**Background**

A rental firm leases sawing cells to plants that make timber buildings. It needs a robot arm on a floor track that saws laminated veneer panels. Each unit works two shifts a day, gets hard use from changing crews, and moves to a new hall every year or two. The maker expects to build 150 a year.

**Goals**

- Reach 3300 mm from the slewing axis to the wrist centre, with 210 kg on the tool flange, saw included.
- Cut 200 mm deep, anywhere across a panel 1.3 m wide on a bed 800 mm high.
- Face every direction about its base.
- Travel at least 3.5 m along the bed, at 1.2 m/s or more. Some halls will want a longer track.
- Repeat cut lines within ±0.5 mm.
- Stop the blade within 10 s.
- Let a fitter change any arm motor on site within two hours.

**Constraints**

- The shortest track takes no more than 7 m of floor. With it, the unit weighs at most 4500 kg, without the controller.
- Mechanical stops back up the software limits of the three main arm axes, from any speed.
- The tool flange follows ISO 9409-1, with a 160 mm pitch circle and M10 threads.
- Each hall supplies 400 V three-phase, air at 6 bar, and a slotted extraction trunk along the track. The saw needs a 170 mm hose.
- The controller stands beside the track in its own cabinet.
- Halls are dusty and unheated, from 5 to 40 °C.
- The unit should cost no more than 90,000 euros to make, without the controller.
- The maker has machining, sheet metal, welding, moulding, painting and assembly shops, and buys castings, forgings, extrusions, electronics and drive parts from regular suppliers.

# The design

**What loads the arm**

1. **Size for the stretched arm.** The saw's spindle lies 295 mm beyond the flange, and the flange 240 mm beyond the wrist centre. I take the 210 kg there. The saw head itself is about 125 kg.

2. **Set the shoulder forward: 750 mm ahead of the slewing axis and 590 mm above the base.** Link and forearm are then 1350 and 1200 mm. A shoulder over the slewing axis would need 750 mm more arm, and 210 × 9.81 × 0.75 = 1.5 kN m more at the shoulder.

3. **Raise the base face to 1050 mm.** The shoulder is then 1640 mm up. For a full-depth cut with the flange pointing down, the wrist centre is at 1710 mm, almost level with it, so nearly the whole reach is usable.

**Holding it up**

4. **Help A2 with a gas-over-oil balancer.** The load asks for 210 × 9.81 × 3.085 = 6.4 kN m and the arm's own mass for an estimated 6.3. The drive is rated at 5.65. A 65 mm bore and 40 mm rod leave 2062 mm². With the link level, about 200 bar pulls 41 kN on a 198 mm lever, or 8.2 kN m. That leaves about 4.5 for the drive. A drive without help would need more than twice the rating.

5. **Use one 5.4 kW motor for track, A1, A2 and A3.** It gives 26 N m rated. One type serves the cost aim and the rental firm's spares.

| Axis | Ratio | Rated / peak, kN m | Need |
|---|---|---|---|
| A1 | 229 | 5.0 / 12.5 | full speed in about 0.9 s, stretched |
| A2 | 256 | 5.65 / 16 | about 4.5 stretched level, about 6 with the link leant back and the forearm level |
| A3 | 236 | 5.0 / 12.5 | about 4.9 |
| A4 | 185 | 1.6 / 4.0 | 1.1 from the load |
| A5 | 189 | 1.5 / 3.7 | 1.1 from the load |
| A6 | 82 | 0.72 / 1.95 | 0.4, load taken 0.2 m off axis |

   Bought cycloidal reducers carry each joint on two preloaded angular contact bearings; A5 has a ball bearing on its far side as well.

6. **Put the wrist motors behind the elbow.** Three concentric shafts drive the wrist. Three 10 kg motors at the wrist would sit 1.5 m further forward and add 0.44 kN m to A3, which has no room for it.

7. **Cast the arm.** Base, column, link arm and wrist body are ductile iron. Forearm and swing housing are A356-T6, which takes mass off A2 and A3. Sand patterns suit 150 a year.

**Turning past a full circle**

8. **Let A1's stop trail.** A1 turns ±185°, so a fixed stop would block it. A dog on the column pushes a loose stop 18° either way along a curved channel in the base, where it meets a crush buffer at ±187°. A buffer takes 110 kN × 30 mm = 3.3 kJ. A2 and A3 have the same buffers on bolted blocks.

**Track and carriage**

9. **Weld the track and cast the precision on.** Box tubes on sleepers carry rails 1120 mm apart. Rails and rack lie on 3 mm of levelled epoxy. Milling a six-metre bed would cost a long machine setting on every unit. Sleepers and covers repeat every 1.4 m, so a longer track takes more of the same.

10. **Use profile rails, which also hold downward.** With the loaded arm stretched forward, the rear rail sees an estimated 9 kN of lift. Plain rollers would leave it.

11. **Drive by rack and pinion.** 26 N m × 10 / 0.048 m, less losses, gives 4.8 kN for about 2.8 t. At 1.5 m/s the motor turns at 2980 rpm, under its 4500. A jack screw sets the mesh. Two hydraulic buffers at each end share about 3.2 kJ.

12. **Keep the pedestal a hollow plate box.** Filling it with concrete would add about 1.1 t and bring the unit to about 5.1 t, over the limit of 4.5. A 50 mm bulkhead under each pedestal wall leads the load to the carriage's feet.

**Saw, chips and lines**

13. **Choose a 750 mm blade.** The spindle's cap stands 120 mm off its axis, so 375 − 120 = 255 mm can enter the timber. A 600 mm blade would give 180. The 15 kW spindle gives 72 N m at 2000 rpm.

14. **Carry the hose overhead.** It runs from the saw over the forearm to a mast and boom on the carriage, then down to the trunk. On the floor it would lie in the carriage's way. It is a stretch hose that draws out to twice its length. A2's lowest position needs about 1.4 times the length drawn between boom and link arm, and A3's tightest bend needs the full twice over the elbow. That leaves no reserve, so a longer hose there has to be worked out.

15. **Take cables through A1's centre.** An energy chain with a 200 mm bend radius feeds the carriage from the controller beside the track. Motor leads and tool lines rise through a tube of 82 mm bore on A1's axis, where turning only twists them. Harness and tool conduit then run separately along the arm.

**Making**

- Track, carriage, pedestal: S235, sawn or cut, then welded. The runner blocks' seats are ground and the robot's mounting plate is faced after welding.
- Track and rack covers: laser-cut and bent sheet.
- Castings: machined where other pieces seat, screw in or slide.
- Spur gears: 16MnCr5, hobbed, case-hardened, ground.
- Drive shafts: sawn from ground shaft steel.
- Balancer barrel: S355, honed after its flanges are welded on.
- Bought: motors, reducers, bearings, bevel gears, rails, rack, accumulators, spindle, blade, hose, cabinet.

**Assembly and service**

1. Weld and anchor the track, cast the beds, fit rails, rack and covers.
2. Run the carriage on, set the mesh, fit buffers, boxes and mast.
3. Join column, A1 reducer and base, and bolt them to the pedestal.
4. Fit the A2 reducer, link arm and balancer.
5. Build forearm and wrist aside, then bolt them to the link arm.
6. Lay harness and lines, fill the oil, zero the axes, fit the saw.

Every arm motor sits outside its casting on four screws. Those of A2 and A3 slide out of keyed sockets, and the reducers stay in place. Each motor takes its brake with it, so the unit must not be released without locks that first hold the arm both ways, against its weight and the balancer's pull. Fitting them counts in the two hours.

**Check against the brief**

- Reach: met, 750 + 1350 + 1201 = 3301 mm.
- Payload 210 kg: to be tested. A3 has almost no margin on its rated torque when stretched. With the link leant back and the forearm level, the balancer pulls the same way as the load, and A2 needs slightly more than its rated torque. Holding still there takes at most 6000 / 256 = 23 N m of the motor's 26, as friction then helps. Only moving takes more, about 6 kN m against a peak of 16, so the motor's warmth over a shift of cuts must be measured.
- Cutting depth: met, 255 mm.
- Panel width: to be tested. The wrist covers 1.6 to 3.2 m from A1 at cutting height, but the blade stands 0.37 m to one side of it, so some cuts need the saw turned round, with its hose.
- Every direction: met, 370° in all. The mast stands within the arm's reach, so the arm must lean back to pass it, and only the controller's safe zones enforce that. They must be set and proved before release.
- Travel: met, 4.44 m between buffers, 4.34 m in programs.
- Track speed: met, 1.5 m/s.
- Repeatability: to be tested. The base's tilt alone lowers the flange by an estimated 1.6 mm at full reach and load. The give of arm and reducers adds to it, and programs must allow for both.
- Blade stop: to be tested. As a full disc of 750 × 5 mm, the blade weighs 17 kg and has 1.2 kg m², and 1.2 × 209 / 72 = 3.5 s if the drive brakes at full torque.
- Motor change: missed. The motors come out as planned, but the model lacks the locks that must hold the arm meanwhile. The wrist motors take their brakes with them too, and the load turns A4 and A5 with up to 1.1 kN m each. So where the locks grip each piece from column to tool flange, and how they hold in whatever pose a motor fails, has to be worked out. Only then can the two hours be tested.
- Floor length: met, 6.03 m over the buffers.
- Mass: met. The drawn pieces add up to about 4 t, with the bought ones at their own weights: 1.3 for the track, 1.3 for the carriage with its frame and boxes, and 1.4 for the robot with its saw. The 3614 kg that the program states are too low.
- Mechanical stops from any speed: missed. They stop the stretched, loaded arm from full speed at A3, but only from about 60°/s of 105 at A1 and 70°/s of 101 at A2. Stronger buffers would load the castings harder. So before release they must be made to crush further at the same 110 kN: at least 30 × (105/60)² = 92 mm at A1 and 30 × (101/70)² = 62 mm at A2. At A2 the extra 32 mm, on a radius of 240, would let the link lean 8° further back and drive its air box into an accumulator, so the rear buffer must be met 8° sooner. Room for the longer buffers in A1's channel and round A2's lugs has to be worked out. The model still has the short buffers, with A2's rear one met too late.
- Flange: met, 160 mm circle, six M10.
- Hall supplies: met, 400 V, air at 6 bar, a 170 mm hose and a slot outlet for the trunk.
- Dust and 5 to 40 °C: to be tested. The balancer's gas pressure shifts by 35 / 293 = 12% over that range, so A2's torque must be worked out at both ends.
- Two shifts and hard use: not shown. The lives of reducers, bearings, castings and welds need working out.
- Moving halls: not shown. The beds are cast to one floor, and the model has nothing yet to level the track on the next. Such levelling must be designed.
- Cost: not costed. Suppliers' prices and shop hours must first be added up. The welded track on epoxy, the shared motor and the sand castings serve it.

One more weak spot: in the last degrees of A2's backward range the soft hose presses against an accumulator. It needs a guide to hold it off, which isn't drawn yet.

design.py (build123d, millimetres) builds the pieces and their assembly, and ends with product, the parts list, where each made piece names the folder of its shop programs. Part 1 of 7:

FILE: design.py
"""Six-axis shelf robot (3300 reach, 210 kg) with a saw spindle, on a covered floor track."""
import math
from bisect import bisect
from functools import cache
from itertools import accumulate
from typing import NamedTuple

from build123d import *


# ---------------------------------------------------------------- axes and pose
BASE_H = 1050  # floor to base face
SHOULDER = (750, 590)  # A2 ahead of A1, and above the base face
LINK_L, ARM_L, ARM_DROP, FLANGE_L = 1350, 1200, 41, 240
Q1, Q2, Q3, Q4, Q5, Q6 = -10, 49, 106, 90, 32, -127  # Q2: rise of the link arm; Q3: bend of the elbow
A1_RANGE, A2_RANGE, A3_RANGE = (-185, 185), (-70, 120), (-120, 155)
LINK_FACE = 170  # mid plane of the arm to the link arm's two flange faces
TRACK_X, TRACK_Y = -340, -600  # middle of the track

X, Y, Z = Vector(1, 0, 0), Vector(0, 1, 0), Vector(0, 0, 1)
UPRIGHT = Rot(90, 0, 0)  # frames of the arm: X along the link, Y up, Z along the joint axis toward the link arm's side
TRACK = Pos(TRACK_X, TRACK_Y, 0)
CARRIAGE = Pos(TRACK_X, 0, 0)
BASE = Pos(0, 0, BASE_H)
COLUMN = BASE * Rot(0, 0, Q1) * UPRIGHT
LINK = COLUMN * Pos(*SHOULDER) * Rot(0, 0, Q2)
ARM = LINK * Pos(LINK_L, 0) * Rot(0, 0, -Q3)
WRIST = ARM * Pos(ARM_L, -ARM_DROP) * Rot(Q4, 0, 0)
SWING = WRIST * Rot(0, 0, Q5)
TOOL = SWING * Pos(FLANGE_L, 0) * Rot(Q6, 0, 0)

# ---------------------------------------------------------------- holes, screws and stock
PITCH = {3: 0.5, 4: 0.7, 5: 0.8, 6: 1, 8: 1.25, 10: 1.5, 12: 1.75, 16: 2, 20: 2.5, 24: 3}
TAP_DRILL = {3: 2.5, 4: 3.3, 5: 4.2, 6: 5, 8: 6.8, 10: 8.5, 12: 10.2, 16: 14, 20: 17.5, 24: 21}
CLEARANCE = {3: 3.4, 4: 4.5, 5: 5.5, 6: 6.6, 8: 9, 10: 11, 12: 13.5, 16: 17.5, 20: 22, 24: 26}
CAP_HEAD = {3: (5.5, 2.5), 4: (7, 3), 5: (8.5, 4), 6: (10, 5), 8: (13, 6), 10: (16, 8), 12: (18, 10), 16: (24, 14), 20: (30, 17)}  # head, key
FINE = 1.5  # pitch of the ports for plugs, glands and hydraulic fittings
WASHERS = {10: (25, 10.5, 4), 12: (24, 13, 2.5)}  # outside, bore, thickness; hardened, under the heads that bear on aluminium at the wrist
LEAD_IN = 0.5  # chamfer at seats, spigots and shaft ends
EDGE_BREAK = 0.3  # on all laser- and flame-cut edges; drawn on the large sheets and plates, left square on the others
SEAL_LEAD = (1.2, 3.3)  # the 20 degree cone that leads a seal into its bore: a side, long
PRESS = 0.02  # interference of a press fit
SHRINK = 0.05  # of a hub that goes on warm
SEAT = 0.011  # interference of a bearing's ring; in aluminium it is also set in retaining compound
PLAY = 0.04  # clearance of a spigot or a running fit
DRAFT = math.tan(math.radians(2))


def spigot(d):
    """Radius of the spigot that centres in a bore of d; large bores are milled round, and need more play."""
    return (d - (PLAY if d <= 120 else 0.15)) / 2


def facing(point, out, x=None):
    """A place at point whose z runs along out."""
    out = Vector(out)
    return Location(Plane(Vector(point), x_dir=x or (Y if abs(out.X) > 0.9 else X - out * out.X), z_dir=out))


def at(place, *point):
    return (place * Pos(*point)).position


def way(place, direction):
    return at(place, *direction) - place.position


def polar(r, angle):
    return r * math.cos(math.radians(angle)), r * math.sin(math.radians(angle))


def ring(count, d, z=0, start=0):
    return [(*polar(d / 2, start + 360 * k / count), z) for k in range(count)]


def grid(xs, ys, zs):
    return [(x, y, z) for x in xs for y in ys for z in zs]


def spaced(count, pitch):
    return [pitch * (k - (count - 1) / 2) for k in range(count)]


class Cut(NamedTuple):
    """Like holes, entered at points against out. kind: drill, tap, ream, bore (a seat with a lead-in) or face (cleared from depth above the points)."""
    kind: str
    points: list
    out: Vector
    d: float
    depth: float
    through: bool = False
    cored: float = 0  # the hole that is there before
    fine: float = 0  # a thread's pitch, if it is not the coarse one
    sealed: bool = False  # a seal slides into the bore

    def moved(self, place):
        return self._replace(points=[at(place, *p) for p in self.points], out=way(place, self.out))

    @property
    def pitch(self):
        return self.fine or PITCH[self.d]

    @property
    def drilled(self):
        """Diameter and full-diameter depth of the drilled hole."""
        if self.kind == "tap":
            return self.d - self.fine if self.fine else TAP_DRILL[self.d], self.depth + (0 if self.through else 3 * self.pitch)
        if self.kind == "ream":
            return round(self.d - 0.3, 1) if self.d <= 13 else self.d - 0.5, self.depth + (0 if self.through else 0.6)
        return self.d, self.depth

    def outline(self):
        r, (core, deep) = self.d / 2, self.drilled
        if self.kind == "face":
            return [(0, self.depth), (r, self.depth), (r, 0), (0, 0)]
        side, long = SEAL_LEAD if self.sealed else (LEAD_IN, LEAD_IN)
        mouth = [(0, 0), (r + side, 0), (r, -long)] if self.kind == "bore" else [(0, 0), (r, 0)]
        if self.through or self.kind == "bore":
            return [*mouth, (r, -self.depth), (0, -self.depth)]
        step = [(r, -self.depth), (core / 2, -self.depth)] if self.kind == "tap" else [(r, -deep)] * (core < self.d)
        return [*mouth, *step, (core / 2, -deep), (0, -deep - 0.3 * core)]

    def threads(self):
        return [{"male": False, "d": self.d, "pitch": self.pitch, "from": list(Vector(p)), "to": list(Vector(p) - self.out * self.depth)} for p in self.points]


class Bolts(NamedTuple):
    """A screwed joint: heads bear at points and face out; grip is what lies between head and thread. A set screw's points are on its socket's face."""
    # Grade 12.9 at the reducers, the stops and the cylinder head, 8.8 elsewhere; all are set with thread lock, which also seals the threads that reach oil
    name: str
    size: int
    length: int
    grip: float
    points: list
    out: Vector = Z
    standard: str = "ISO4762"

    def moved(self, place):
        return self._replace(points=[at(place, *p) for p in self.points], out=way(place, self.out))

    def below(self, depth):
        return [Vector(p) - self.out * depth for p in self.points]

    def clear(self, start=0, depth=None):
        return Cut("drill", self.below(start), self.out, CLEARANCE[self.size], depth or self.grip - start, True)

    def sunk(self, depth):
        return Cut("face", self.points, self.out, 2 * math.ceil(CAP_HEAD[self.size][0] / 2 + 0.8), depth)

    def tap(self, wall=None):
        return Cut("tap", self.below(self.grip), self.out, self.size, wall or math.ceil(self.length - self.grip + 2 * PITCH[self.size]), bool(wall))

    def copies(self, *frames):
        screw = make_screw(self.standard, self.size, self.length)
        return [frame * facing(p, self.out) * screw for frame in frames or [Pos()] for p in self.points]

    def washers(self, frame):
        washer = make_ring(*WASHERS[self.size])
        return [frame * facing(p, self.out) * washer for p in self.below(WASHERS[self.size][2])]


def within(place, *cuts):
    """The cuts as a piece at that place sees them."""
    return [cut.moved(place.inverse()) for cut in cuts]


def half_section(points):
    """The sketch of a round piece about Z, from (radius, z) corners."""
    return Face(Wire.make_polygon([(r, 0, z) for r, z in points]))


def machine(cuts):
    """Takes the cuts out of the part being built."""
    for cut in cuts:
        cutter = Solid.revolve(half_section(cut.outline()), 360, Axis.Z)
        add([facing(p, cut.out) * cutter for p in cut.points], mode=Mode.SUBTRACT)


def outline(points, radius=0):
    """The sketch of a polygon, its corners rounded."""
    face = Face(Wire.make_polygon([(*p, 0) for p in points]))
    face = face if face.normal_at().Z > 0 else Face(Wire.make_polygon([(*p, 0) for p in points[::-1]]))
    return face.fillet_2d(radius, face.vertices()) if radius else face


def oblong(x0, x1, y0, y1, radius=0):
    return outline([(x0, y0), (x1, y0), (x1, y1), (x0, y1)], radius)


def belt(*circles):
    """The sketch inside a belt laid counter-clockwise round circles (x, y, r)."""
    normals = []
    for (x0, y0, r0), (x1, y1, r1) in zip(circles, circles[1:] + circles[:1]):
        normals.append(math.degrees(math.atan2(y1 - y0, x1 - x0) - math.acos((r0 - r1) / math.hypot(x1 - x0, y1 - y0))))
    on = lambda c, angle: Vector(c[0], c[1]) + Vector(*polar(c[2], angle))
    edges = []
    for k, c in enumerate(circles):
        first, last = normals[k - 1], normals[k]
        edges.append(Edge.make_three_point_arc(on(c, first), on(c, first + (last - first) % 360 / 2), on(c, last)))
        edges.append(Edge.make_line(on(c, last), on(circles[(k + 1) % len(circles)], last)))
    return Face(Wire(edges))


def stacked(shape, levels):
    """Sketches for a ruled loft: shape(inset) at each (z, inset)."""
    return [Pos(0, 0, z) * shape(inset) for z, inset in levels]


class Bar(NamedTuple):
    """A sawn length along X from 0; the section's w lies along Y. Mitres in degrees."""
    section: dict
    length: float
    start: float = 0
    end: float = 0


def box_tube(w, h, wall):
    return {"type": "box", "w": w, "h": h, "wall": wall, "r": 2 * wall}


def sawn(bar, cuts=()):
    s, spare = bar.section, 100
    with BuildPart() as piece:
        with BuildSketch(Plane.YZ.offset(-spare)):
            if s["type"] == "box":
                RectangleRounded(s["w"], s["h"], s["r"])
                RectangleRounded(s["w"] - 2 * s["wall"], s["h"] - 2 * s["wall"], s["r"] - s["wall"], mode=Mode.SUBTRACT)
            elif s["type"] == "rect":
                Rectangle(s["w"], s["h"])
            else:
                Circle(s["d"] / 2)
                if s["type"] == "tube":
                    Circle(s["d"] / 2 - s["wall"], mode=Mode.SUBTRACT)
        extrude(amount=bar.length + 2 * spare)
        split(bisect_by=Plane((0, 0, 0), z_dir=polar(1, -bar.start) + (0,)))
        split(bisect_by=Plane((bar.length, 0, 0), z_dir=polar(1, -bar.end) + (0,)), keep=Keep.BOTTOM)
        machine(cuts)
    return piece.part


def plate(sketch, thickness, cuts=(), broken=None):
    """broken: picks from the blank's edges those that are broken."""
    with BuildPart() as piece:
        extrude(sketch, thickness, dir=Z)
        if broken:
            chamfer(broken(piece.edges()), EDGE_BREAK)
        machine(cuts)
    return piece.part


def both_rims(edges):
    levels = edges.group_by(Axis.Z)
    return [*levels[0], *levels[-1]]


def turned(corners, cuts=(), grooves=(), recesses=()):
    """grooves: (diameter, from z, to z), cut from outside; recesses: likewise, from inside."""
    with BuildPart() as piece:
        revolve(half_section(corners), Axis.Z)
        for d, z0, z1 in grooves:
            revolve(half_section([(d / 2, z0), (d, z0), (d, z1), (d / 2, z1)]), Axis.Z, mode=Mode.SUBTRACT)
        for d, z0, z1 in recesses:
            revolve(half_section([(0, z0), (d / 2, z0), (d / 2, z1), (0, z1)]), Axis.Z, mode=Mode.SUBTRACT)
        machine(cuts)
    return piece.part


class Fold(NamedTuple):
    """Sheet folded along Z: path gives the corners of one face in XY, and the metal lies to its left."""
    path: list
    thickness: float
    radius: float
    width: float


def folded(fold, cuts=(), broken=False):
    points, t = [Vector(*p) for p in fold.path], fold.thickness
    runs = [(b - a).normalized() for a, b in zip(points, points[1:])]
    sides = []
    for offset in (0, t):
        last, edges = points[0] + Z.cross(runs[0]) * offset, []
        for corner, a, b in zip(points[1:], runs, runs[1:]):
            left = 1 if a.cross(b).Z > 0 else -1
            r = fold.radius + t * (left > 0)
            back = r * math.tan(math.radians(a.get_angle(b)) / 2)
            start, end = corner - a * back + Z.cross(a) * offset, corner + b * back + Z.cross(b) * offset
            edges += [Edge.make_line(last, start), Edge.make_tangent_arc(start, a, end)]
            last = end
        sides.append([*edges, Edge.make_line(last, points[-1] + Z.cross(runs[-1]) * offset)])
    ends = [Edge.make_line(p, p + Z.cross(run) * t) for p, run in ((points[0], runs[0]), (points[-1], runs[-1]))]
    corners = [end @ k for end in ends for k in (0, 1)]

    def cut_edges(edges):
        return [*(e for e in both_rims(edges) if abs(e.length - t) > 1e-3), *(e for e in edges if any((e.center() - corner).length < 1e-3 for corner in corners))]

    return plate(Pos(0, 0, -fold.width / 2) * Face(Wire([*sides[0], *sides[1], *ends])), fold.width, cuts, cut_edges if broken else None)


def tube_corners(outer, inner, z0, z1, lead=LEAD_IN):
    """A ring with lead-ins on all four edges."""
    a, b = inner / 2, outer / 2
    return [(a + lead, z1), (b - lead, z1), (b, z1 - lead), (b, z0 + lead), (b - lead, z0), (a + lead, z0), (a, z0 + lead), (a, z1 - lead)]


# ---------------------------------------------------------------- sculpted bodies
def section(x, y0, y1, z0, z1, n, mid, slope, side):
    """The outline across X at x: y0 to y1 wide at height mid, z0 to z1 high. n: 2 an ellipse, 3 full, 6 nearly square; (above, below) if they differ. Both halves lean in from mid by slope, the draft."""
    y, half, edges = (y0 + y1) / 2, (y1 - y0) / 2, []
    for high, power in zip((z1 - mid, z0 - mid), n if isinstance(n, tuple) else (n, n)):
        if abs(high) < 1e-6:
            edges.append(Edge.make_line((x, y1, mid), (x, y0, mid)))
            continue
        lean = min(slope * abs(high), 0.6 * half)
        turns = [k * math.pi / 400 for k in range(401)]
        rise = [abs(math.sin(t)) ** (2 / power) if 0 < k < 400 else 0 for k, t in enumerate(turns)]
        fine = [Vector(x, y + (half - lean * r) * math.copysign(abs(math.cos(t)) ** (2 / power), math.cos(t)), mid + high * r) for t, r in zip(turns, rise)]
        run = [0, *accumulate((b - a).length for a, b in zip(fine, fine[1:]))]
        spots = [(bisect(run, s := run[-1] * k / 12) - 1, s) for k in range(1, 12)]
        points = [fine[0], *(fine[i] + (fine[i + 1] - fine[i]) * ((s - run[i]) / (run[i + 1] - run[i])) for i, s in spots), fine[-1]]
        ways = [Vector(0, -lean, way * high).normalized() * (run[-1] / 12) for way in (1, -1)]
        edges.append(Edge.make_spline(points, ways, parameters=list(range(13)), scale=False))
    return Wire([edges[side < 0], Edge.make_line((x, y0, mid), (x, y1, mid))] if side else edges)


def rounded(s, depth, how):
    """Rows that close the end s over depth: a "dome", a barrel about "y" or "z" (which narrows at its tip, for draft), or "flat" with an edge of that radius."""
    x, y0, y1, z0, z1, n, mid = s
    y, out = (y0 + y1) / 2, []
    for f in (0.12, 0.2, 0.3, 0.4, 0.5, 0.6, 0.7, 0.8, 0.87, 0.93, 0.97, 0.99, 1):
        fy, fz = {"dome": (f, f), "y": (1, f), "z": (f, 1 - (1 - f) ** 4 * 1.3), "flat": (1, 1)}[how]
        edge = abs(depth) * (1 - f) * (how == "flat")
        out.append((x + depth * (1 - math.sqrt(1 - f * f)), y + (y0 - y) * fy + edge, y + (y1 - y) * fy - edge, mid + (z0 - mid) * fz + edge, mid + (z1 - mid) * fz - edge, n, mid))
    return out


def even(rows):
    """Rows at even steps, on curves that pass through the given ones and never overshoot them: a loft through uneven sections bulges."""
    flat = [(*r[:5], *(r[5] if isinstance(r[5], tuple) else (r[5], r[5])), r[6]) for r in rows]
    steps = [math.hypot(b[0] - a[0], max(abs(v - u) for u, v in zip(a[1:5], b[1:5]))) for a, b in zip(flat, flat[1:])]
    rates = [[(v - u) / h for u, v in zip(a, b)] for a, b, h in zip(flat, flat[1:], steps)]
    slopes = [rates[0], *([2 * p * q / (p + q) if p * q > 0 else 0 for p, q in zip(a, b)] for a, b in zip(rates, rates[1:])), rates[-1]]
    out, count = [], min(max(round(sum(steps) / 15), 20), 40)
    for i in range(count):
        s, k = i * sum(steps) / (count - 1), 0
        while k < len(steps) - 1 and s > steps[k]:
            s, k = s - steps[k], k + 1
        t, h = s / steps[k], steps[k]
        r = [(1 + 2 * t) * (1 - t) ** 2 * a + t * (1 - t) ** 2 * h * p + t * t * (3 - 2 * t) * b + t * t * (t - 1) * h * q for a, b, p, q in zip(flat[k], flat[k + 1], slopes[k], slopes[k + 1])]
        out.append((*r[:5], (r[5], r[6]), r[7]))
    return out


def laid(rows, wall, start, end, past):
    rows = [(*r[:5], r[5] if len(r) > 5 else 2.5, r[6] if len(r) > 6 else (r[3] + r[4]) / 2) for r in rows]
    if wall:
        slope = lambda k, i: (rows[min(k + 1, len(rows) - 1)][i] - rows[max(k - 1, 0)][i]) / (rows[min(k + 1, len(rows) - 1)][0] - rows[max(k - 1, 0)][0])
        rows = [(r[0], *(r[i] + wall * math.hypot(1, slope(k, i)) * (1 if i % 2 else -1) for i in range(1, 5)), *r[5:]) for k, r in enumerate(rows)]
    for way, how in ((1, start), (-1, end)):
        first, rest = (rows[0], rows[1:]) if way > 0 else (rows[-1], rows[-2::-1])
        first = (first[0] + way * (wall if how else -past * bool(wall)), *first[1:])
        rows = ((rounded(first, way * max(how[0] - wall, 1), how[1]) if how else [first]) + rest)[::way]
    return even(rows)


def body(rows, wall=0.0, start=None, end=None, side=0, past=1.0, draft=1.5, at=Plane.XY):
    """A smooth solid along X through rows (x, y0, y1, z0, z1, n, mid); n and mid may be left off; mid = z0 (a flat bottom) is for solid bodies with square or dome ends only.
    start, end: (depth, "dome", "y", "z" or "flat") closes that end inside the first or last x, round or with an edge radius, and the next row lies further in than depth; None cuts it square and leaves it open.
    With wall: the room inside, which runs past an open end. side: 1 or -1 gives only what lies above or below mid; a room then reaches 1 past it, so that a half shell is the one less the other. at: where X, Y and Z lie."""
    rows = [(*r[:6], r[6] - side * bool(wall)) for r in laid(rows, wall, start, end, past)]
    near = [(rows[max(k - 1, 0)], rows[min(k + 1, len(rows) - 1)]) for k in range(len(rows))]
    steep = [min(math.hypot(1, max(abs(b[1] - a[1]), abs(b[2] - a[2])) / (b[0] - a[0])), 4) for a, b in near]
    return Solid.make_loft([at * section(*r, math.tan(math.radians(draft)) * s, side) for r, s in zip(rows, steep)])


# ---------------------------------------------------------------- standard parts
@cache
def make_screw(standard, size, length):
    r = size / 2
    with BuildPart() as screw:
        shank = [(r, 0), (r, 0.6 - length), (r - min(0.6, 0.12 * size), -length), (0, -length)]
        if standard == "ISO4017":
            revolve(half_section([(0, 0), *shank]), Axis.Z)
            with BuildSketch():
                RegularPolygon(0.75 * size, 6, major_radius=False)
            extrude(amount=0.625 * size)
        elif standard == "ISO4026":
            revolve(half_section([(0, 0), *shank]), Axis.Z)
            with BuildSketch():
                RegularPolygon(size / 4, 6, major_radius=False)
            extrude(amount=-0.39 * length, mode=Mode.SUBTRACT)
        else:
            head, key = CAP_HEAD[size] if standard == "ISO4762" else (1.75 * size, 2 * size / 3)
            high = size if standard == "ISO4762" else 0.55 * size
            crown = [(0.45 * head, high), (head / 2, 0.9 * high)] if standard == "ISO4762" else [(0.4 * size, high), (0.72 * size, 0.6 * high), (head / 2, 0.15 * high)]
            revolve(half_section([(0, high), *crown, (head / 2, 0), *shank]), Axis.Z)
            with BuildSketch(Plane.XY.offset(high)):
                RegularPolygon(key / 2, 6, major_radius=False)
            extrude(amount=-0.55 * high, mode=Mode.SUBTRACT)
    return screw.part


def make_dowel(d, length):  # ISO 2338
    c = d / 10
    return turned([(0, length), (d / 2 - c, length), (d / 2, length - c), (d / 2, c), (d / 2 - c, 0), (0, 0)])


# A diamond pin's hole may lie a quarter of a millimetre nearer to, or further from, the dowel or spigot that it works with
DIAMOND_PLAY, DIAMOND_LAND, DIAMOND_WAIST = 0.1, 0.15, 0.7  # land and waist as shares of its diameter
PIN_ROOM = 0.5  # a pin that is pressed into aluminium is shut in between two blind holes, with this much room at its end


def make_diamond_pin(d, length):
    """Its round half is pressed in below z = 0; the other bears on two lands, and is free along X."""
    shank, r, land, waist = (d + PRESS) / 2, (d - DIAMOND_PLAY) / 2, DIAMOND_LAND * d / 2, DIAMOND_WAIST * d / 2
    edge = math.sqrt(r ** 2 - land ** 2)
    half = [(land, -d), (land, -edge), (waist, 0), (land, edge), (land, d), (d, d), (d, -d)]
    with BuildPart() as pin:
        revolve(half_section([(0, length / 2), (r - 1, length / 2), (r, length / 2 - 2), (r, 0), (shank, 0), (shank, 1 - length / 2), (shank - 1, -length / 2), (0, -length / 2)]), Axis.Z)
        extrude([Rot(0, 0, turn) * outline(half) for turn in (0, 180)], length / 2, dir=Z, mode=Mode.SUBTRACT)
    return pin.part


def make_key(w, h, length):  # DIN 6885 A, along X
    with BuildPart() as key:
        with BuildSketch():
            SlotOverall(length, w)
        extrude(amount=h)
    return key.part


def make_o_ring(bore, cord):
    with BuildPart() as o_ring:
        Torus((bore + cord) / 2, cord / 2)
    return o_ring.part


def make_lip_seal(shaft, outer, width):  # DIN 3760
    a, b = shaft / 2, outer / 2 + 0.15
    lip, wall = a - min(0.8, 0.12 * (b - a)), min(2, (b - a) / 3)  # drawn free, so that it presses on the shaft
    return turned([(b, 0), (b, width), (b - wall, width), (b - wall, wall), (a + 1.75 * wall, wall), (a + wall, 0.8 * width), (lip, 0.7 * width), (a + 0.75 * wall, 0)])


BEARINGS = {"6702": (15, 21, 4), "6002": (15, 32, 9), "6706": (30, 37, 4), "NKI20": (20, 32, 16), "3804": (20, 32, 10), "6806": (30, 42, 7), "6008": (40, 68, 15), "6208": (40, 80, 18),
            "6010": (50, 80, 16), "3304": (20, 52, 22.2), "61914": (70, 100, 16), "61826": (130, 165, 18)}  # bore, outside, width


def make_bearing_ring(number, inner):
    """One ring of a rolling bearing; the inner one, its bore at the low limit, carries the balls or needles as one round row."""
    bore, outer, width = BEARINGS[number]
    middle, ball = (bore + outer) / 4, min(0.15 * (outer - bore), 0.33 * width)
    with BuildPart() as race:
        revolve(half_section(tube_corners(2 * middle - ball, bore - SEAT, 0, width, 0.3) if inner else tube_corners(outer, 2 * middle + ball, 0, width, 0.3)), Axis.Z)
        with Locations((0, 0, width / 2)):
            Torus(middle, ball if inner else ball + PLAY, mode=Mode.ADD if inner else Mode.SUBTRACT)
    return race.part


def make_clamp(bore, outer, width, reach, size, band=0):
    """A pipe or conduit clamp; its foot is the origin, and the ring lies about Z, reach along X. Its two halves and their screws are drawn as one."""
    with BuildPart() as clamp:
        with Locations((reach, 0, 0)):
            add(turned(tube_corners(outer, bore - 2, -width / 2, width / 2, min(6, (outer - bore) / 4))))
            Box(14, outer + 30, min(width - 6, 24))
            if band:
                add(turned(tube_corners(outer + 8, outer - 4, -band / 2, band / 2, 1.5)))
        with BuildSketch(Plane.YZ):
            Circle(min(1.5 * size, width / 2 - 2))
        extrude(amount=reach - bore / 2)
        with Locations((reach, 0, 0)):
            Cylinder(bore / 2, 2 * width, mode=Mode.SUBTRACT)
        machine([clamp_thread(size)])
    return clamp.part


def clamp_thread(size):
    return Cut("tap", [(0, 0, 0)], -X, size, 18, True)


HOSE_D, CONDUIT_D, HARNESS_D = 170, 64, 54
HOSE_CLAMP = (HOSE_D, HOSE_D + 10, 30, 115, 10)  # bore, outside, width, foot to middle, thread
CONDUIT_CLAMP = (CONDUIT_D + 2, 98, 70, 58, 10, 32)  # and the width of the band that holds its ball
HARNESS_CLAMP = (HARNESS_D + 2, 72, 28, 50, 8)
POST_L = 80  # stand-off under a clamp
BEAD_OFF = HOSE_CLAMP[2] / 2 + 8  # from a clamp to the duct's bead that bears on it


def make_hose_band():
    """A worm-drive clip round a duct's end."""
    with BuildPart() as band:
        Cylinder(HOSE_D / 2 + 1.5, 14)
        with Locations((HOSE_D / 2 + 5, 0, 0)):
            Box(12, 26, 14)
        Cylinder(HOSE_D / 2 - PRESS, 14, mode=Mode.SUBTRACT)
    return band.part


def make_protector():
    """A wear ring; its two shells clip into the conduit's corrugations, and are drawn as one."""
    return turned(tube_corners(CONDUIT_D + 22, CONDUIT_D - 6, -15, 15, 3))


def clamp_at(foot, toward, along):
    return Location(Plane(Vector(foot), x_dir=toward, z_dir=along))


def make_tube_cap(bar):
    """A ribbed plug for a tube's open end, on z = 0."""
    s = bar.section
    with BuildPart() as cap:
        for inset, z0, z1, mode in ((0, 0, 4, Mode.ADD), (s["wall"] - PRESS, -10, 0, Mode.ADD), (s["wall"] + 2, -10, 0, Mode.SUBTRACT)):
            with BuildSketch(Plane.XY.offset(z0)):
                if s["type"] == "box":
                    RectangleRounded(s["w"] - 2 * inset, s["h"] - 2 * inset, s["r"] - inset)
                else:
                    Circle(s["d"] / 2 - inset)
            extrude(amount=z1 - z0, mode=mode)
        chamfer(cap.faces().sort_by(Axis.Z)[-1].edges(), 1.5)
    return cap.part


GLAND_THREAD, GLAND_L = (25, 8), 28
GLAND_WAYS = [(*polar(5, angle), d) for angle, d in ((180, 5), (60, 7), (-60, 7))]  # x, y, and the lead's diameter


def make_gland():
    """Its cap nut squeezes a rubber insert round three leads."""
    size, length = GLAND_THREAD
    with BuildPart() as gland:
        revolve(half_section([(0, GLAND_L), (11, GLAND_L), (14, GLAND_L - 5), (14, 0), (size / 2, 0), (size / 2, -length), (0, -length)]), Axis.Z)
        for z, high in ((0, 5), (11, 11)):
            with BuildSketch(Plane.XY.offset(z)):
                RegularPolygon(14.5, 6, major_radius=False)
            extrude(amount=high)
        machine([Cut("drill", [(x, y, GLAND_L)], Z, d + 0.1, GLAND_L + length, True) for x, y, d in GLAND_WAYS])
    return gland.part


def make_ring(outer, inner, thickness):
    """A washer or shim."""
    return turned([(inner / 2, 0), (outer / 2, 0), (outer / 2, thickness), (inner / 2, thickness)])


def make_plug_screw(size, length, head, high):
    """An oil plug, a breather or a burst disc in its holder."""
    with BuildPart() as plug:
        revolve(half_section([(0, high), (head / 2 - 1, high), (head / 2, high - 1), (head / 2, 0), (size / 2, 0), (size / 2, -length), (0, -length)]), Axis.Z)
        with BuildSketch(Plane.XY.offset(high)):
            RegularPolygon(size / 4, 6, major_radius=False)
        extrude(amount=-4, mode=Mode.SUBTRACT)
    return plug.part


def stud(size, length, fine=0):
    return [{"male": True, "d": size, "pitch": fine or PITCH[size], "from": [0, 0, 0], "to": [0, 0, -length]}]


# ---------------------------------------------------------------- zeroing and stop buffers
# Each axis is zeroed where the sprung pin of its gauge cartridge drops deepest into a notch on the other side of the joint
CARTRIDGE_THREAD, CARTRIDGE_L, WRIST_CARTRIDGE_L, PROBE_GAP = (12, 12), 49, 22, 2
GAUGE_BLOCK, PROBE_H = (46, 52, 44), 30
CARTRIDGE_AT = facing((GAUGE_BLOCK[0] / 2, 0, PROBE_H), X)
GAUGE_REACH = PROBE_GAP + CARTRIDGE_L - GAUGE_BLOCK[0] / 2  # from the notched face to the block's middle
GAUGE_SCREWS = Bolts("Gauge block screw", 8, 50, 35, grid([0], [-16, 16], [35]))


def notch(point, out):
    return Cut("drill", [point], out, 4, 1.5)


def cartridge_seat(place, wall):
    seat = [place.position], way(place, Z)
    size, length = CARTRIDGE_THREAD
    return [Cut("tap", *seat, size, wall, True)] if wall < 2 * size else [Cut("drill", *seat, 9, wall, True), Cut("tap", *seat, size, length + 4)]


GAUGE_BLOCK_CUTS = [GAUGE_SCREWS.clear(), GAUGE_SCREWS.sunk(GAUGE_BLOCK[2] - GAUGE_SCREWS.grip), *cartridge_seat(CARTRIDGE_AT, GAUGE_BLOCK[0])]


def make_cartridge(length):
    """With its cap on, and the pin drawn back into its guide."""
    with BuildPart() as cartridge:
        add(make_plug_screw(*CARTRIDGE_THREAD, 20, 16))
        revolve(half_section([(0, 0), (4, 0), (4, 2 - length), (1.5, 2 - length), (0.5, -length), (0, -length)]), Axis.Z)
    return cartridge.part


def make_gauge_block():
    w, d, h = GAUGE_BLOCK
    return plate(oblong(-w / 2, w / 2, -d / 2, d / 2, 10), h, GAUGE_BLOCK_CUTS)


# Lugs under the link arm meet a crash buffer if A2 or A3 overruns its range, and a trailing stop in the base does so at A1. The buffer crushes by 30 mm at 110 kN, and is then replaced.
# Its 3.3 kJ stop the stretched arm and its load from 60 degrees a second at A1, from 70 at A2, and from full speed at A3; the balancer's piston is then still 11 mm off the head.
# A hardened dowel takes the shear; a block's front screws take 32 kN each, under their preload of 70
OVERRUN = 2
A2_LUG_R, A2_LUGS, A3_LUG_R, A3_LUG, LUG_W, LUG_Z = 240, ((-30, -18), (-12, 0)), 200, (174, 186), 56, 142  # angles from the link arm's X
BUFFER_BLOCK, ARM_BUFFER, ARM_BUFFER_STUD, STOP_PAD_R, GAUGE_PAD_R = (68, 60, 44), (40, 50), (10, 12), 44, 36
ARM_BUFFER_AT = facing((0, BUFFER_BLOCK[1] / 2, 29), Y)
BUFFER_SCREWS = Bolts("Buffer block screw", 12, 55, 31, grid([-22, 22], [-17, 17], [31]))
STOP_PIN, STOP_PIN_SUNK = (20, 35), 20  # so deep it stands in the casting
STOP_PIN_SEAT = Cut("ream", [(0, 0, 0)], Z, STOP_PIN[0], STOP_PIN_SUNK)
STOP_PIN_HOLE = Cut("ream", [(0, 0, 0)], -Z, STOP_PIN[0], STOP_PIN[1] - STOP_PIN_SUNK + 0.5)
BUFFER_THREAD = Cut("tap", [(0, 0, 0)], Z, ARM_BUFFER_STUD[0], ARM_BUFFER_STUD[1] + 3)
BUFFER_BLOCK_CUTS = [BUFFER_SCREWS.clear(), BUFFER_SCREWS.sunk(BUFFER_BLOCK[2] - BUFFER_SCREWS.grip), BUFFER_THREAD.moved(ARM_BUFFER_AT), STOP_PIN_HOLE]
# The dog is bolted to the front of the column's ring. It pushes the trailing stop, and holds it down while the buffer crushes
DOG_SEAT, DOG_HEIGHT, DOG_L = 242, 290, 70
DOG_SCREWS = BUFFER_SCREWS._replace(name="Stop dog screw", length=90, grip=DOG_L).moved(Pos(0, 0, DOG_L - BUFFER_SCREWS.grip))
DOG_CUTS = [DOG_SCREWS.clear(), STOP_PIN_HOLE]


def buffer_blocks(axis, r, low, high):
    """The places of the two blocks whose buffers face lugs that swing between these angles."""
    back = ARM_BUFFER[1] + BUFFER_BLOCK[1] / 2
    return [axis * Rot(0, 0, low - OVERRUN) * Pos(r, -back), axis * Rot(0, 0, high + OVERRUN) * Pos(r, back) * Rot(0, 0, 180)]


def block_pad(place, stock=0, r=STOP_PAD_R):
    """The cast boss under a block, drafted both ways from the parting."""
    x, y, top = place.position
    foot = r + DRAFT * top
    return Pos(x, y) * turned([(0, -10), (foot - 6, -10), (foot, 0), (r - DRAFT * stock, top + stock), (0, top + stock)])


def under_pad(place, r=STOP_PAD_R):
    """Metal for the block's threads."""
    return place * Pos(0, 0, -42) * Solid.make_cylinder(r - 5, 42)


def pad_cuts(places, *holes, r=STOP_PAD_R):
    return [cut for p in places for cut in (Cut("face", [p.position], Z, 2 * r + 6, 4), *(hole.moved(p) for hole in holes))]


def make_stop_dog():
    w, d, _ = BUFFER_BLOCK
    return plate(oblong(-w / 2, w / 2, -d / 2, d / 2, 8), DOG_L, DOG_CUTS)


def make_buffer_block():
    w, d, h = BUFFER_BLOCK
    return plate(oblong(-w / 2, w / 2, -d / 2, d / 2, 8), h, BUFFER_BLOCK_CUTS)


def make_arm_buffer():
    (d, high), (size, length) = ARM_BUFFER, ARM_BUFFER_STUD
    return turned([(0, high), (d / 2 - 4, high), (d / 2 - 1, high - 3), (d / 2 - 1, high - 6), (d / 2, high - 6), (d / 2, 0), (size / 2, 0), (size / 2, -length), (0, -length)])


# ---------------------------------------------------------------- servo motors: flange face at z = 0, shaft along +Z, plugs toward +Y
class Motor(NamedTuple):
    square: float
    length: float
    pilot: float
    circle: float
    screw: int
    shaft: float
    reach: float
    key: tuple  # width, height above the shaft

    def bolts(self, name, length):
        return Bolts(name, self.screw, length, self.screw + 2, ring(4, self.circle, -self.screw - 2, 45), -Z)

    def plug(self, side):
        """Mouth of the power (-1) or resolver (1) plug; it faces +Z."""
        return 0.17 * self.square * side, self.square / 2 + 18, 100 - self.length


MAIN_MOTOR = Motor(190, 325, 180, 215, 12, 32, 80, (10, 3))
WRIST_MOTOR = Motor(126, 215, 110, 130, 8, 24, 70, (8, 3))
PILOT_L, PILOT_BORE_L = 4, 6  # the room between them squeezes an O-ring by a fifth


def motor_rooms(m):
    """Radius, front and back of the rotor, the brake and the resolver."""
    return (0.25 * m.square, -30, -0.62 * m.length), (0.33 * m.square, -0.66 * m.length, -0.8 * m.length), (26, 32 - m.length, 12 - m.length)


@cache
def make_motor_stator(m):
    half, flange, bolts = m.square / 2, m.screw + 2, m.bolts("", 0)
    notch = m.circle / 2 - CAP_HEAD[m.screw][0] / 2 - 3
    flat = notch * math.sqrt(2) - (half - 3)
    octagon = lambda inset: outline([(sx * a, sy * b) for sx, sy, flip in ((1, 1, 1), (-1, 1, -1), (-1, -1, 1), (1, -1, -1))
                                     for a, b in ((half - 3 - inset, flat - inset), (flat - inset, half - 3 - inset))[::flip]])
    with BuildPart() as stator:
        extrude(oblong(-half, half, -half, half, 12), flange, dir=-Z)
        Cylinder(spigot(m.pilot), PILOT_L, align=(Align.CENTER, Align.CENTER, Align.MIN))
        for z0, z1, inset in ((flange, 0.2 * m.length, 0), (0.2 * m.length, 0.6 * m.length, 2), (0.6 * m.length, m.length - 18, 0), (m.length - 18, m.length, 0.08 * m.square)):
            extrude(Pos(0, 0, -z0) * octagon(inset), z1 - z0, dir=-Z)
        for side in (-1, 1):  # angled plugs
            x, y, z = m.plug(side)
            with Locations((x, y - 12, z - 42)):
                Box(26, 46, 26)
            with Locations((x, y, z - 18)):
                Cylinder(12, 36)
        for r, front, back in motor_rooms(m):
            revolve(half_section([(0, front), (r, front), (r, back), (0, back)]), Axis.Z, mode=Mode.SUBTRACT)
        machine([bolts.clear(), Cut("drill", [(0, 0, PILOT_L)], Z, m.shaft + 3 + PLAY, m.length - 8, True)])
    return stator.part


@cache
def make_motor_rotor(m):
    (r, front, back), *_ = motor_rooms(m)
    journal, end = m.shaft / 2 + 1.5, m.shaft / 2
    with BuildPart() as rotor:
        revolve(half_section([(0, m.reach), (end - 1, m.reach), (end, m.reach - 1), (end, 2), (journal, 2), (journal, front - 0.1), (r - 1, front - 0.1),
                              (r - 1, back + 0.1), (journal, back + 0.1), (journal, 14 - m.length), (0, 14 - m.length)]), Axis.Z)
        with BuildSketch(Plane.YZ.offset(end - 4)):  # parallel key
            with Locations((0, m.reach / 2 + 2)):
                SlotOverall(m.reach - 8, m.key[0], rotation=90)
        extrude(amount=4 + m.key[1])
    return rotor.part


@cache
def make_motor_insert(m, room):
    """The spring-applied brake (1) or the resolver (2)."""
    r, front, back = motor_rooms(m)[room]
    return turned(tube_corners(2 * r, m.shaft + 4, back, front, 1))


# ---------------------------------------------------------------- cycloidal reducers: output face at z = 0, input side toward -Z
class Reducer(NamedTuple):
    length: float
    carrier: float  # diameters
    pilot: float
    rim: float
    flange: tuple  # front and back of the case's flange
    spigot: float
    core: float  # bore for the input gear
    pins: int
    case_bolts: Bolts
    output_bolts: Bolts
    notches: tuple = ()  # in the case, for the gauge cartridge
    shank: float = 0  # of an input gear that floats

    def levels(self):
        """Front and back of the front main bearing, of the discs, and of the rear main bearing."""
        step = self.length / 10
        return (-2.2 * step, -3.4 * step), (-3.8 * step, -7 * step), (-7.4 * step, -8.6 * step)

    @property
    def race(self):
        return (self.carrier + self.pilot) / 4

    def cranks(self):
        return ring(3, (self.core + self.carrier) / 2 + 2, 0, 60)


A2_PROBE_R, A4_PROBE_BACK, A5_PROBE_R = 149, 18, 90
# The swing's cheek on A5's carrier: twelve screws at 48 kN hold 5.5 kN m by friction, against a peak of 3.7, and press their washers on with 120 MPa; the spigot centres it, and a diamond pin clocks it
CHEEK_THICK, A5_CARRIER_PIN = 18, Cut("ream", [(0, 44, 0)], Z, 10, 12)
A1_GEAR = Reducer(135, 340, 400, 478, (15, 45), 180, 130, 60, Bolts("A1 case screw", 12, 50, 30, ring(16, 440, -15, 11.25)),
                  Bolts("A1 carrier screw", 16, 60, 36, ring(12, 280, 36, 15)), (notch((239, 0, -PROBE_H), X),))
A2_GEAR = Reducer(145, 260, 310, 400, (20, 45), 25, 46, 40, Bolts("A2 case screw", 12, 45, 25, ring(16, 356, -20, 11.25)),
                  Bolts("A2 carrier screw", 16, 170, 145, [p for d, k in ((200, -19), (200, 0), (200, 19), (150, -11), (150, 11)) for p in ring(3, d, -145, k)], -Z),
                  (notch((0, -A2_PROBE_R, -6), Z),), 18)
A3_GEAR = Reducer(120, 210, 250, 316, (20, 42), 25, 24, 40, Bolts("A3 case screw", 10, 40, 22, ring(16, 285, -20, 11.25)),
                  Bolts("A3 carrier screw", 16, 55, 35, ring(12, 156, 35, 15)), shank=18)
A4_GEAR = Reducer(115, 176, 196, 236, (45, 105), 90, 64, 40, Bolts("A4 case screw", 8, 75, 60, ring(12, 216, -45, 15)),
                  Bolts("A4 carrier screw", 10, 130, 115, [p for k in (-17, 0, 17) for p in ring(3, 130, -115, k)], -Z), (notch((0, 98, -A4_PROBE_BACK), Y),), 58)
A5_GEAR = Reducer(90, 160, 186, 230, (32, 62), 50, 20, 40, Bolts("A5 case screw", 8, 45, 30, ring(16, 208, -32, 11.25)),
                  Bolts("A5 carrier screw", 10, 40, CHEEK_THICK + WASHERS[10][2], ring(12, 128, CHEEK_THICK + WASHERS[10][2], 15)), (notch((A5_PROBE_R, 0, -6), Z),))
A6_GEAR = Reducer(62, 130, 156, 200, (14, 34), 50, 20, 30, Bolts("A6 case screw", 8, 35, 20, ring(12, 178, -14, 15)),
                  Bolts("A6 carrier screw", 10, 25, 11.5, ring(12, 74, 11.5, 15)))
A1_DRAIN = Pos(*polar(75, 30), 5)  # at the lowest point of A1's oil; it is reached through the base's windows


def carrier_holes(g):
    """Through holes where the screws come from the input side, else threads; and A1's drain."""
    bolts = g.output_bolts
    drain = [Cut("tap", [A1_DRAIN.position], Z, 16, 57, True, fine=FINE)] if g is A1_GEAR else []
    return [bolts.clear() if bolts.out.Z < 0 else bolts.tap()._replace(through=True), *drain]


GROOVE_DEPTH, GROOVE_W, STATIC_CORD = 2.4, 4, 3  # an O-ring on a spigot, squeezed by a fifth
OIL_GEARS = (A1_GEAR, A2_GEAR, A5_GEAR, A6_GEAR)  # these run in their housings' oil; the others are sealed and packed with grease
FACE_SEAL_D = 238  # an O-ring in the face of A2's carrier keeps in the oil that passes its screws


def case_seal_z(g):
    return -g.flange[1] - 8


def make_case_seal(g):
    return make_o_ring(g.pilot - 2 * GROOVE_DEPTH, STATIC_CORD)


def make_reducer_case(g):
    (_, a1), (b0, b1), (c0, c1) = g.levels()
    inner, outer, race = g.carrier / 2 + 0.5, spigot(g.pilot), g.race
    with BuildPart() as case:
        revolve(half_section([(race, -6), (outer, -6), (outer, -g.flange[0]), (g.rim / 2 - 1, -g.flange[0]), (g.rim / 2, -g.flange[0] - 1), (g.rim / 2, -g.flange[1]),
                              (outer, -g.flange[1]), (outer, 5 - g.length), (outer - 1, 4 - g.length), (inner, 4 - g.length), (inner, c1), (race, c1), (race, c0), (inner, c0),
                              (inner, a1), (race, a1)]), Axis.Z)
        with BuildSketch(Plane.XY.offset(b1)):  # ring pins
            with PolarLocations(inner, g.pins):
                Circle(g.carrier / 70)
        extrude(amount=b0 - b1)
        if g in OIL_GEARS:
            add(Pos(0, 0, case_seal_z(g) - GROOVE_W / 2) * make_ring(g.pilot, g.pilot - 2 * GROOVE_DEPTH, GROOVE_W), mode=Mode.SUBTRACT)
        machine([g.case_bolts.clear(), *g.notches])
    return case.part

def reducer_posts(g, grow):
    """The sketch of the three posts that tie the carrier's halves together through the discs."""
    r0, r1 = g.core / 2 + 8 - grow, 0.45 * g.carrier + grow
    return [Rot(0, 0, k) * outline([polar(r0, -14 - grow), polar(r1, -27 - grow), polar(r1, -9), polar(r1, 9), polar(r1, 27 + grow), polar(r0, 14 + grow)]) for k in (0, 120, 240)]


# The inputs of A2, A3 and A4 ride on the shafts that drive them. Their teeth, drawn plain, float between two thrust faces of the carrier,
# and take up the 0.23 by which the pilots may be off centre
INPUT_PLAY, SUN_W = 0.3, 20  # a side, and at each face; the teeth's width
SUN_FRONT, SUN_BACK = -12 - INPUT_PLAY, -12 - INPUT_PLAY - SUN_W
CABLE_TUBE_D = 90  # it is ground, for the lip seal above and a tight fit in the A1 carrier below


def make_reducer_carrier(g):
    _, (b0, b1), _ = g.levels()
    r, core, nose = g.carrier / 2, (g.core + PLAY) / 2, spigot(g.spigot)
    bore = {A1_GEAR.pilot: (CABLE_TUBE_D - 0.08) / 2, A4_GEAR.pilot: 22}.get(g.pilot, 0)  # these two are hollow
    with BuildPart() as carrier:
        revolve(half_section([(bore, 5), (nose - 1, 5), (nose, 4), (nose, 0), (r, 0), (r, b0), (core, b0), (core, -12), (bore, -12)]), Axis.Z)
        revolve(half_section([(core, b1), (r, b1), (r, -g.length), (core, -g.length)]), Axis.Z)
        extrude([Pos(0, 0, b1) * post for post in reducer_posts(g, 0)], b0 - b1, dir=Z)
        if g.shank:
            add(Pos(0, 0, b0) * make_ring(g.core + 2, g.shank + 1, SUN_BACK - INPUT_PLAY - b0))
        if g is A2_GEAR:
            add(Pos(0, 0, -GROOVE_DEPTH) * make_ring(FACE_SEAL_D + GROOVE_W, FACE_SEAL_D - GROOVE_W, GROOVE_DEPTH), mode=Mode.SUBTRACT)
        machine([*carrier_holes(g), *[A5_CARRIER_PIN] * (g is A5_GEAR), Cut("drill", [(x, y, b0 + 5) for x, y, _ in g.cranks()], Z, g.carrier / 10, b0 - b1 + 15, True)])
    return carrier.part


def make_reducer_discs(g):
    """Two cycloidal discs in opposite phase on three crankshafts; the lobes are drawn clear of the pins."""
    _, (b0, b1), _ = g.levels()
    tip, lobes = g.carrier / 2 - g.carrier / 70 - 0.2, g.pins - 1
    rim = [polar(tip - (k % 2) * g.carrier / 90, 180 * k / lobes) for k in range(2 * lobes)]
    with BuildPart() as discs:
        for z, turn in ((b1 + 0.5, 0), ((b0 + b1) / 2 + 0.5, 180)):
            with BuildSketch(Plane.XY.offset(z)):
                add(Rot(0, 0, turn) * outline(rim))
                Circle(g.core / 2 + 2, mode=Mode.SUBTRACT)
                add(reducer_posts(g, 1), mode=Mode.SUBTRACT)
            extrude(amount=(b0 - b1) / 2 - 1)
        with Locations(*[(x, y, b1 - 10) for x, y, _ in g.cranks()]):
            Cylinder(g.carrier / 20, b0 - b1 + 15, align=(Align.CENTER, Align.CENTER, Align.MIN))
    return discs.part


def make_main_bearing(g):
    """One of the two preloaded angular contact bearings."""
    return turned(tube_corners(2 * g.race, g.carrier + PLAY, 0, 0.12 * g.length, 1))


def make_output_seal(g):
    width = min(10, 0.22 * g.length - 7)
    lip = g.carrier / 2 - 0.12 * (g.race - g.carrier / 2)  # drawn free, so that it presses on the carrier
    return turned([(g.race, -6), (g.race, -6 - width), (g.race - 1.5, -6 - width), (g.race - 1.5, -7.5), (lip, -6 - width), (lip, -4 - width), (g.race - 2, -6)])


SOCKET_D, SOCKET_GRIP, END_ROOM = 45, 50, 2  # the motor's shaft slides in its socket, and stays so far off the floor
INPUT_COLLAR, INPUT_SHIM = 4, (28, 20, 1)  # a shim on the collar sets the mesh of the bevel gear that an input carries


def make_input_gear(g, tail, socket=None):
    """The input shaft: it runs out to z = -tail, and ends in a keyed socket for a motor or in a flat and a collar for a bevel gear."""
    r = g.core / 2
    with BuildPart() as shaft:
        if socket:
            floor, bore = SOCKET_GRIP + END_ROOM - tail, socket.shaft / 2 + PRESS
            revolve(half_section([(0, SUN_FRONT), (r - INPUT_PLAY, SUN_FRONT), (r - INPUT_PLAY, SUN_BACK), (g.shank / 2, SUN_BACK), (g.shank / 2, floor + 16),
                                  (SOCKET_D / 2, floor + 6), (SOCKET_D / 2, -tail), (bore + 1, -tail), (bore, 1 - tail), (bore, floor), (0, floor)]), Axis.Z)
            extrude(Pos(0, 0, -tail) * oblong(0, socket.shaft / 2 + socket.key[1] + 0.3, -socket.key[0] / 2, socket.key[0] / 2), floor + tail, mode=Mode.SUBTRACT)
        else:
            back, seat, collar = -g.length - 0.5, -g.length - INPUT_COLLAR, INPUT_SHIM[0] / 2
            revolve(half_section([(0, -12.1), (r, -12.1), (r, back), (collar, back), (collar, seat), (r, seat), (r, 1 - tail), (r - 1, -tail), (0, -tail)]), Axis.Z)
            extrude(Pos(0, 0, -tail) * oblong(r - 2, r + 1, -r, r), tail + seat - INPUT_SHIM[2], mode=Mode.SUBTRACT)
    return shaft.part


# ---------------------------------------------------------------- spur gears, about Z from z = 0: case-hardened, bores and flanks ground, running in oil
class Gear(NamedTuple):
    module: float
    teeth: int
    width: float
    bore: float
    key: tuple  # width, height above the bore
    hub: tuple = None  # diameter, length beyond the teeth
    lock: Bolts = None  # a set screw in the hub, opposite the key
    relief: float = 0  # so far the bore stays clear of the shaft

    @property
    def backlash(self):
        return 0.05 * self.module

    @property
    def length(self):
        return self.width + (self.hub[1] if self.hub else 0)

    def locked(self, name, size):
        """The gear with a set screw that fills its hub's wall."""
        wall = round((self.hub[0] - self.bore) / 2)
        return self._replace(lock=Bolts(name, size, wall, 0, [(-self.hub[0] / 2, 0, self.width + self.hub[1] / 2)], -X, "ISO4026"))

    def cuts(self):
        return [self.lock.tap(self.lock.length + 2)] if self.lock else []

    def blank(self, stock=0):
        """stock: what is left in the bore for grinding."""
        bore, clear = self.bore / 2 - stock, self.bore / 2 + LEAD_IN
        corners = tube_corners(self.module * (self.teeth + 2), 2 * bore, 0, self.width)
        if self.relief:
            corners[5:7] = [(clear + LEAD_IN, 0), (clear, LEAD_IN), (clear, self.relief), (bore, self.relief + clear - bore)]
        if not self.hub:
            return corners
        r, top = self.hub[0] / 2, self.length
        return [(bore + LEAD_IN, top), (r - LEAD_IN, top), (r, top - LEAD_IN), (r, self.width), *corners[1:-1], (bore, top - LEAD_IN)]


def half_tooth(module, teeth, backlash, r):
    """Half the angle of an involute tooth, 20 degrees, at radius r."""
    pitch = module * teeth / 2
    involute = lambda radius: math.degrees(math.tan(a := math.acos(min(1, pitch * math.cos(math.radians(20)) / radius))) - a)
    return 90 / teeth - math.degrees(backlash / 2 / pitch) + involute(pitch) - involute(r)


def tooth_outline(g):
    """The sketch of the teeth; a tooth points along +X."""
    pitch = g.module * g.teeth / 2
    base, root, tip = pitch * math.cos(math.radians(20)), pitch - 1.25 * g.module, pitch + g.module + 0.2
    half = lambda r: half_tooth(g.module, g.teeth, g.backlash, r)
    low = max(base, root)
    edges = []
    for k in range(g.teeth):
        on = lambda r, side, n=k: Vector(*polar(r, 360 * n / g.teeth + side * half(r)))
        for side in (-1, 1):
            edges.append(Edge.make_three_point_arc(on(low, side), on((low + tip) / 2 - 0.1 * g.module, side), on(tip, side)))
            if low > root:
                edges.append(Edge.make_line(on(root, side), on(low, side)))
        edges += [Edge.make_line(on(tip, -1), on(tip, 1)), Edge.make_line(on(root, 1), on(root, -1, k + 1))]
    return Face(Wire(edges))


def make_gear(g):
    with BuildPart() as gear:
        revolve(half_section(g.blank()), Axis.Z)
        extrude(tooth_outline(g), g.length, dir=Z, mode=Mode.INTERSECT)
        extrude(oblong(0, g.bore / 2 + g.key[1] + 0.3, -g.key[0] / 2, g.key[0] / 2), g.length, mode=Mode.SUBTRACT)
        machine(g.cuts())
    return gear.part


def in_mesh(wheel, wheel_place, pinion, pinion_place):
    """The turn about its own axis that brings the pinion's gaps onto the wheel's teeth."""
    bearing = lambda place, other: math.degrees(math.atan2(*tuple(at(place.inverse(), *other.position))[1::-1]))
    sense = way(wheel_place, Z).dot(way(pinion_place, Z))
    turn = bearing(pinion_place, wheel_place) + 180 / pinion.teeth + sense * bearing(wheel_place, pinion_place) * wheel.teeth / pinion.teeth
    return Rot(0, 0, turn % (360 / pinion.teeth))


TRACK_L, GAUGE = 6000, 1120  # GAUGE: rail to rail
BEAM = Bar(box_tube(120, 100, 8), TRACK_L)
RAIL_SEAT = Bar({"type": "rect", "w": 60, "h": 20}, TRACK_L)
RACK_LEDGE = Bar({"type": "rect", "w": 150, "h": 20}, TRACK_L)
# The welded track is too long for the mills: rails and rack lie on beds of epoxy, cast against a levelled straightedge
SEAT_Z, BED_T = 140, 3
RAIL_L, RAIL_W, RAIL_H, RAIL_Z = 5680, 45, 38, SEAT_Z + BED_T  # profile rail size 45
BLOCK_W, BLOCK_TOP, BLOCK_Y = 120, RAIL_Z + 60, 480  # runner block DIN 645-1 size 45, holes at 100 x 80
RACK_X, RACK_Z, RACK_H, PINION_R = -752, 70, 39, 48  # pitch line; module 4, 24 teeth
DRIVE_Y = 385
COVER_TOP, COVER_FLAT, COVER_EDGE, COVER_L = 365, 465, (625, 252), 1400
SLEEPER_T, SLEEPER_YS = 20, spaced(5, COVER_L)
COVER = Fold([(-COVER_EDGE[0], COVER_EDGE[1] - 2), (-COVER_FLAT, COVER_TOP - 2), (COVER_FLAT, COVER_TOP - 2), (COVER_EDGE[0], COVER_EDGE[1] - 2)], 2, 3, COVER_L - 2)
COVER_BOW = Fold([(400, SLEEPER_T), (400, COVER_TOP - 2), (-400, COVER_TOP - 2), (-400, SLEEPER_T)], 6, 6.5, 120)
TROUGH_X, TROUGH_L = -1030, 2880
TROUGH = Fold([(-105, 80), (-105, 0), (105, 0), (105, 80)], 3, 4, TROUGH_L - 2)
LEDGE_Z, RACK_W = RACK_Z - BED_T, 35
RACK_COVER = Fold([(RACK_X - 20, RACK_Z + 46), (RACK_X + 50, RACK_Z + 46), (RACK_X + 50, LEDGE_Z), (RACK_X + 90, LEDGE_Z)], 2, 3, RAIL_L / 2 - 2)  # a roof over the teeth and the mesh
CHAIN_W, CHAIN_INSIDE, CHAIN_H, CHAIN_R, CHAIN_PIN = 186, 150, 64, 200, 80  # energy chain, bent to 7.7 diameters of the thickest cable
STOP_Y, STOP_SIZE, BUFFER_D, BUFFER_L, BUFFER_STROKE, BUFFER_NUT = 2930, (100, 140, 125), 64, 80, 50, (76, 10)
SIDES = [Pos(), Rot(0, 0, 180)]
ALONG = Pos(0, -TRACK_L / 2) * Rot(0, 0, 90)  # lays a sawn length along the track

RAIL_SCREWS = Bolts("Rail screw", 12, 40, 21 + BED_T, grid([0], spaced(54, 105), [RAIL_Z + 21]))
RACK_SCREWS = Bolts("Rack screw", 8, 45, 30 + BED_T, grid([RACK_X + 21], spaced(45, 125), [RACK_Z + 30]))
STOP_SCREWS = Bolts("Stop screw", 16, 50, 32, grid([0], [STOP_Y + y for y in spaced(3, 45)], [SEAT_Z + 32]))
RACK_COVER_SCREWS = Bolts("Rack cover screw", 6, 12, 2, grid([RACK_X + 74], spaced(5, 680), [LEDGE_Z + 2]), Z, "ISO7380")
CHAIN_SCREWS = Bolts("Chain screw", 8, 16, 4, grid([-84, 84], [-20, 20], [4]))
CHAIN_ANCHOR = Pos(TROUGH_X, 50, SLEEPER_T + TROUGH.thickness)
ANCHOR_SCREWS = CHAIN_SCREWS._replace(name="Chain anchor screw", length=20, grip=CHAIN_SCREWS.grip + TROUGH.thickness).moved(CHAIN_ANCHOR)
EARTH_SCREW = Bolts("Earth screw", 8, 16, 2, [(0, 0, 2)])
TRACK_EARTH = Pos(-900, -60, SLEEPER_T) * Rot(0, 0, -90)  # on a bare spot of the middle sleeper
COVER_SCREWS = Bolts("Cover screw", 6, 8, 2, grid([-300, 300], spaced(2, COVER_L - 60), [COVER_TOP]), Z, "ISO7380")
RAILS = [side * Pos(GAUGE / 2, 0) for side in SIDES]
STOPS = [rail * side for rail in RAILS for side in SIDES]

SLEEPER_CUTS = [Cut("drill", grid([-880, -470, 470, 690], [0], [SLEEPER_T]), Z, 22, SLEEPER_T, True),  # for M20 floor anchors, which are left out
                ANCHOR_SCREWS.tap(SLEEPER_T), EARTH_SCREW.moved(TRACK_EARTH).tap(SLEEPER_T)]
SEAT_AT = Pos(0, 0, SEAT_Z - 10) * ALONG
SEAT_CUTS = within(SEAT_AT, RAIL_SCREWS.tap(20), *[STOP_SCREWS.moved(side).tap(20) for side in SIDES])
RACK_COVERS = [Pos(0, y) for y in spaced(2, RAIL_L / 2)]
RACK_COVER_CUTS = within(UPRIGHT, RACK_COVER_SCREWS.clear())
LEDGE_AT = Pos(-GAUGE / 2 - 135, 0, LEDGE_Z - 10) * ALONG
LEDGE_CUTS = within(LEDGE_AT, RACK_SCREWS.tap(20), *[RACK_COVER_SCREWS.moved(cover).tap(20) for cover in RACK_COVERS])
TROUGHS = [Pos(TROUGH_X, y, SLEEPER_T) * UPRIGHT for y in spaced(2, TROUGH_L)]
TROUGH_CUTS = within(TROUGHS[1], ANCHOR_SCREWS.clear(CHAIN_SCREWS.grip))
COVERS = [Pos(0, y) for y in spaced(4, COVER_L)]
COVER_CUTS = within(UPRIGHT, COVER_SCREWS.clear())
BOW_CUTS = [Cut("tap", grid([-300, 300], [COVER_TOP - 2], [-30, 30]), Y, 6, COVER_BOW.thickness, True)]
STOP_AT = Pos(0, STOP_Y, SEAT_Z)
BUFFER_AT = facing((0, -STOP_SIZE[1] / 2, 82), -Y)
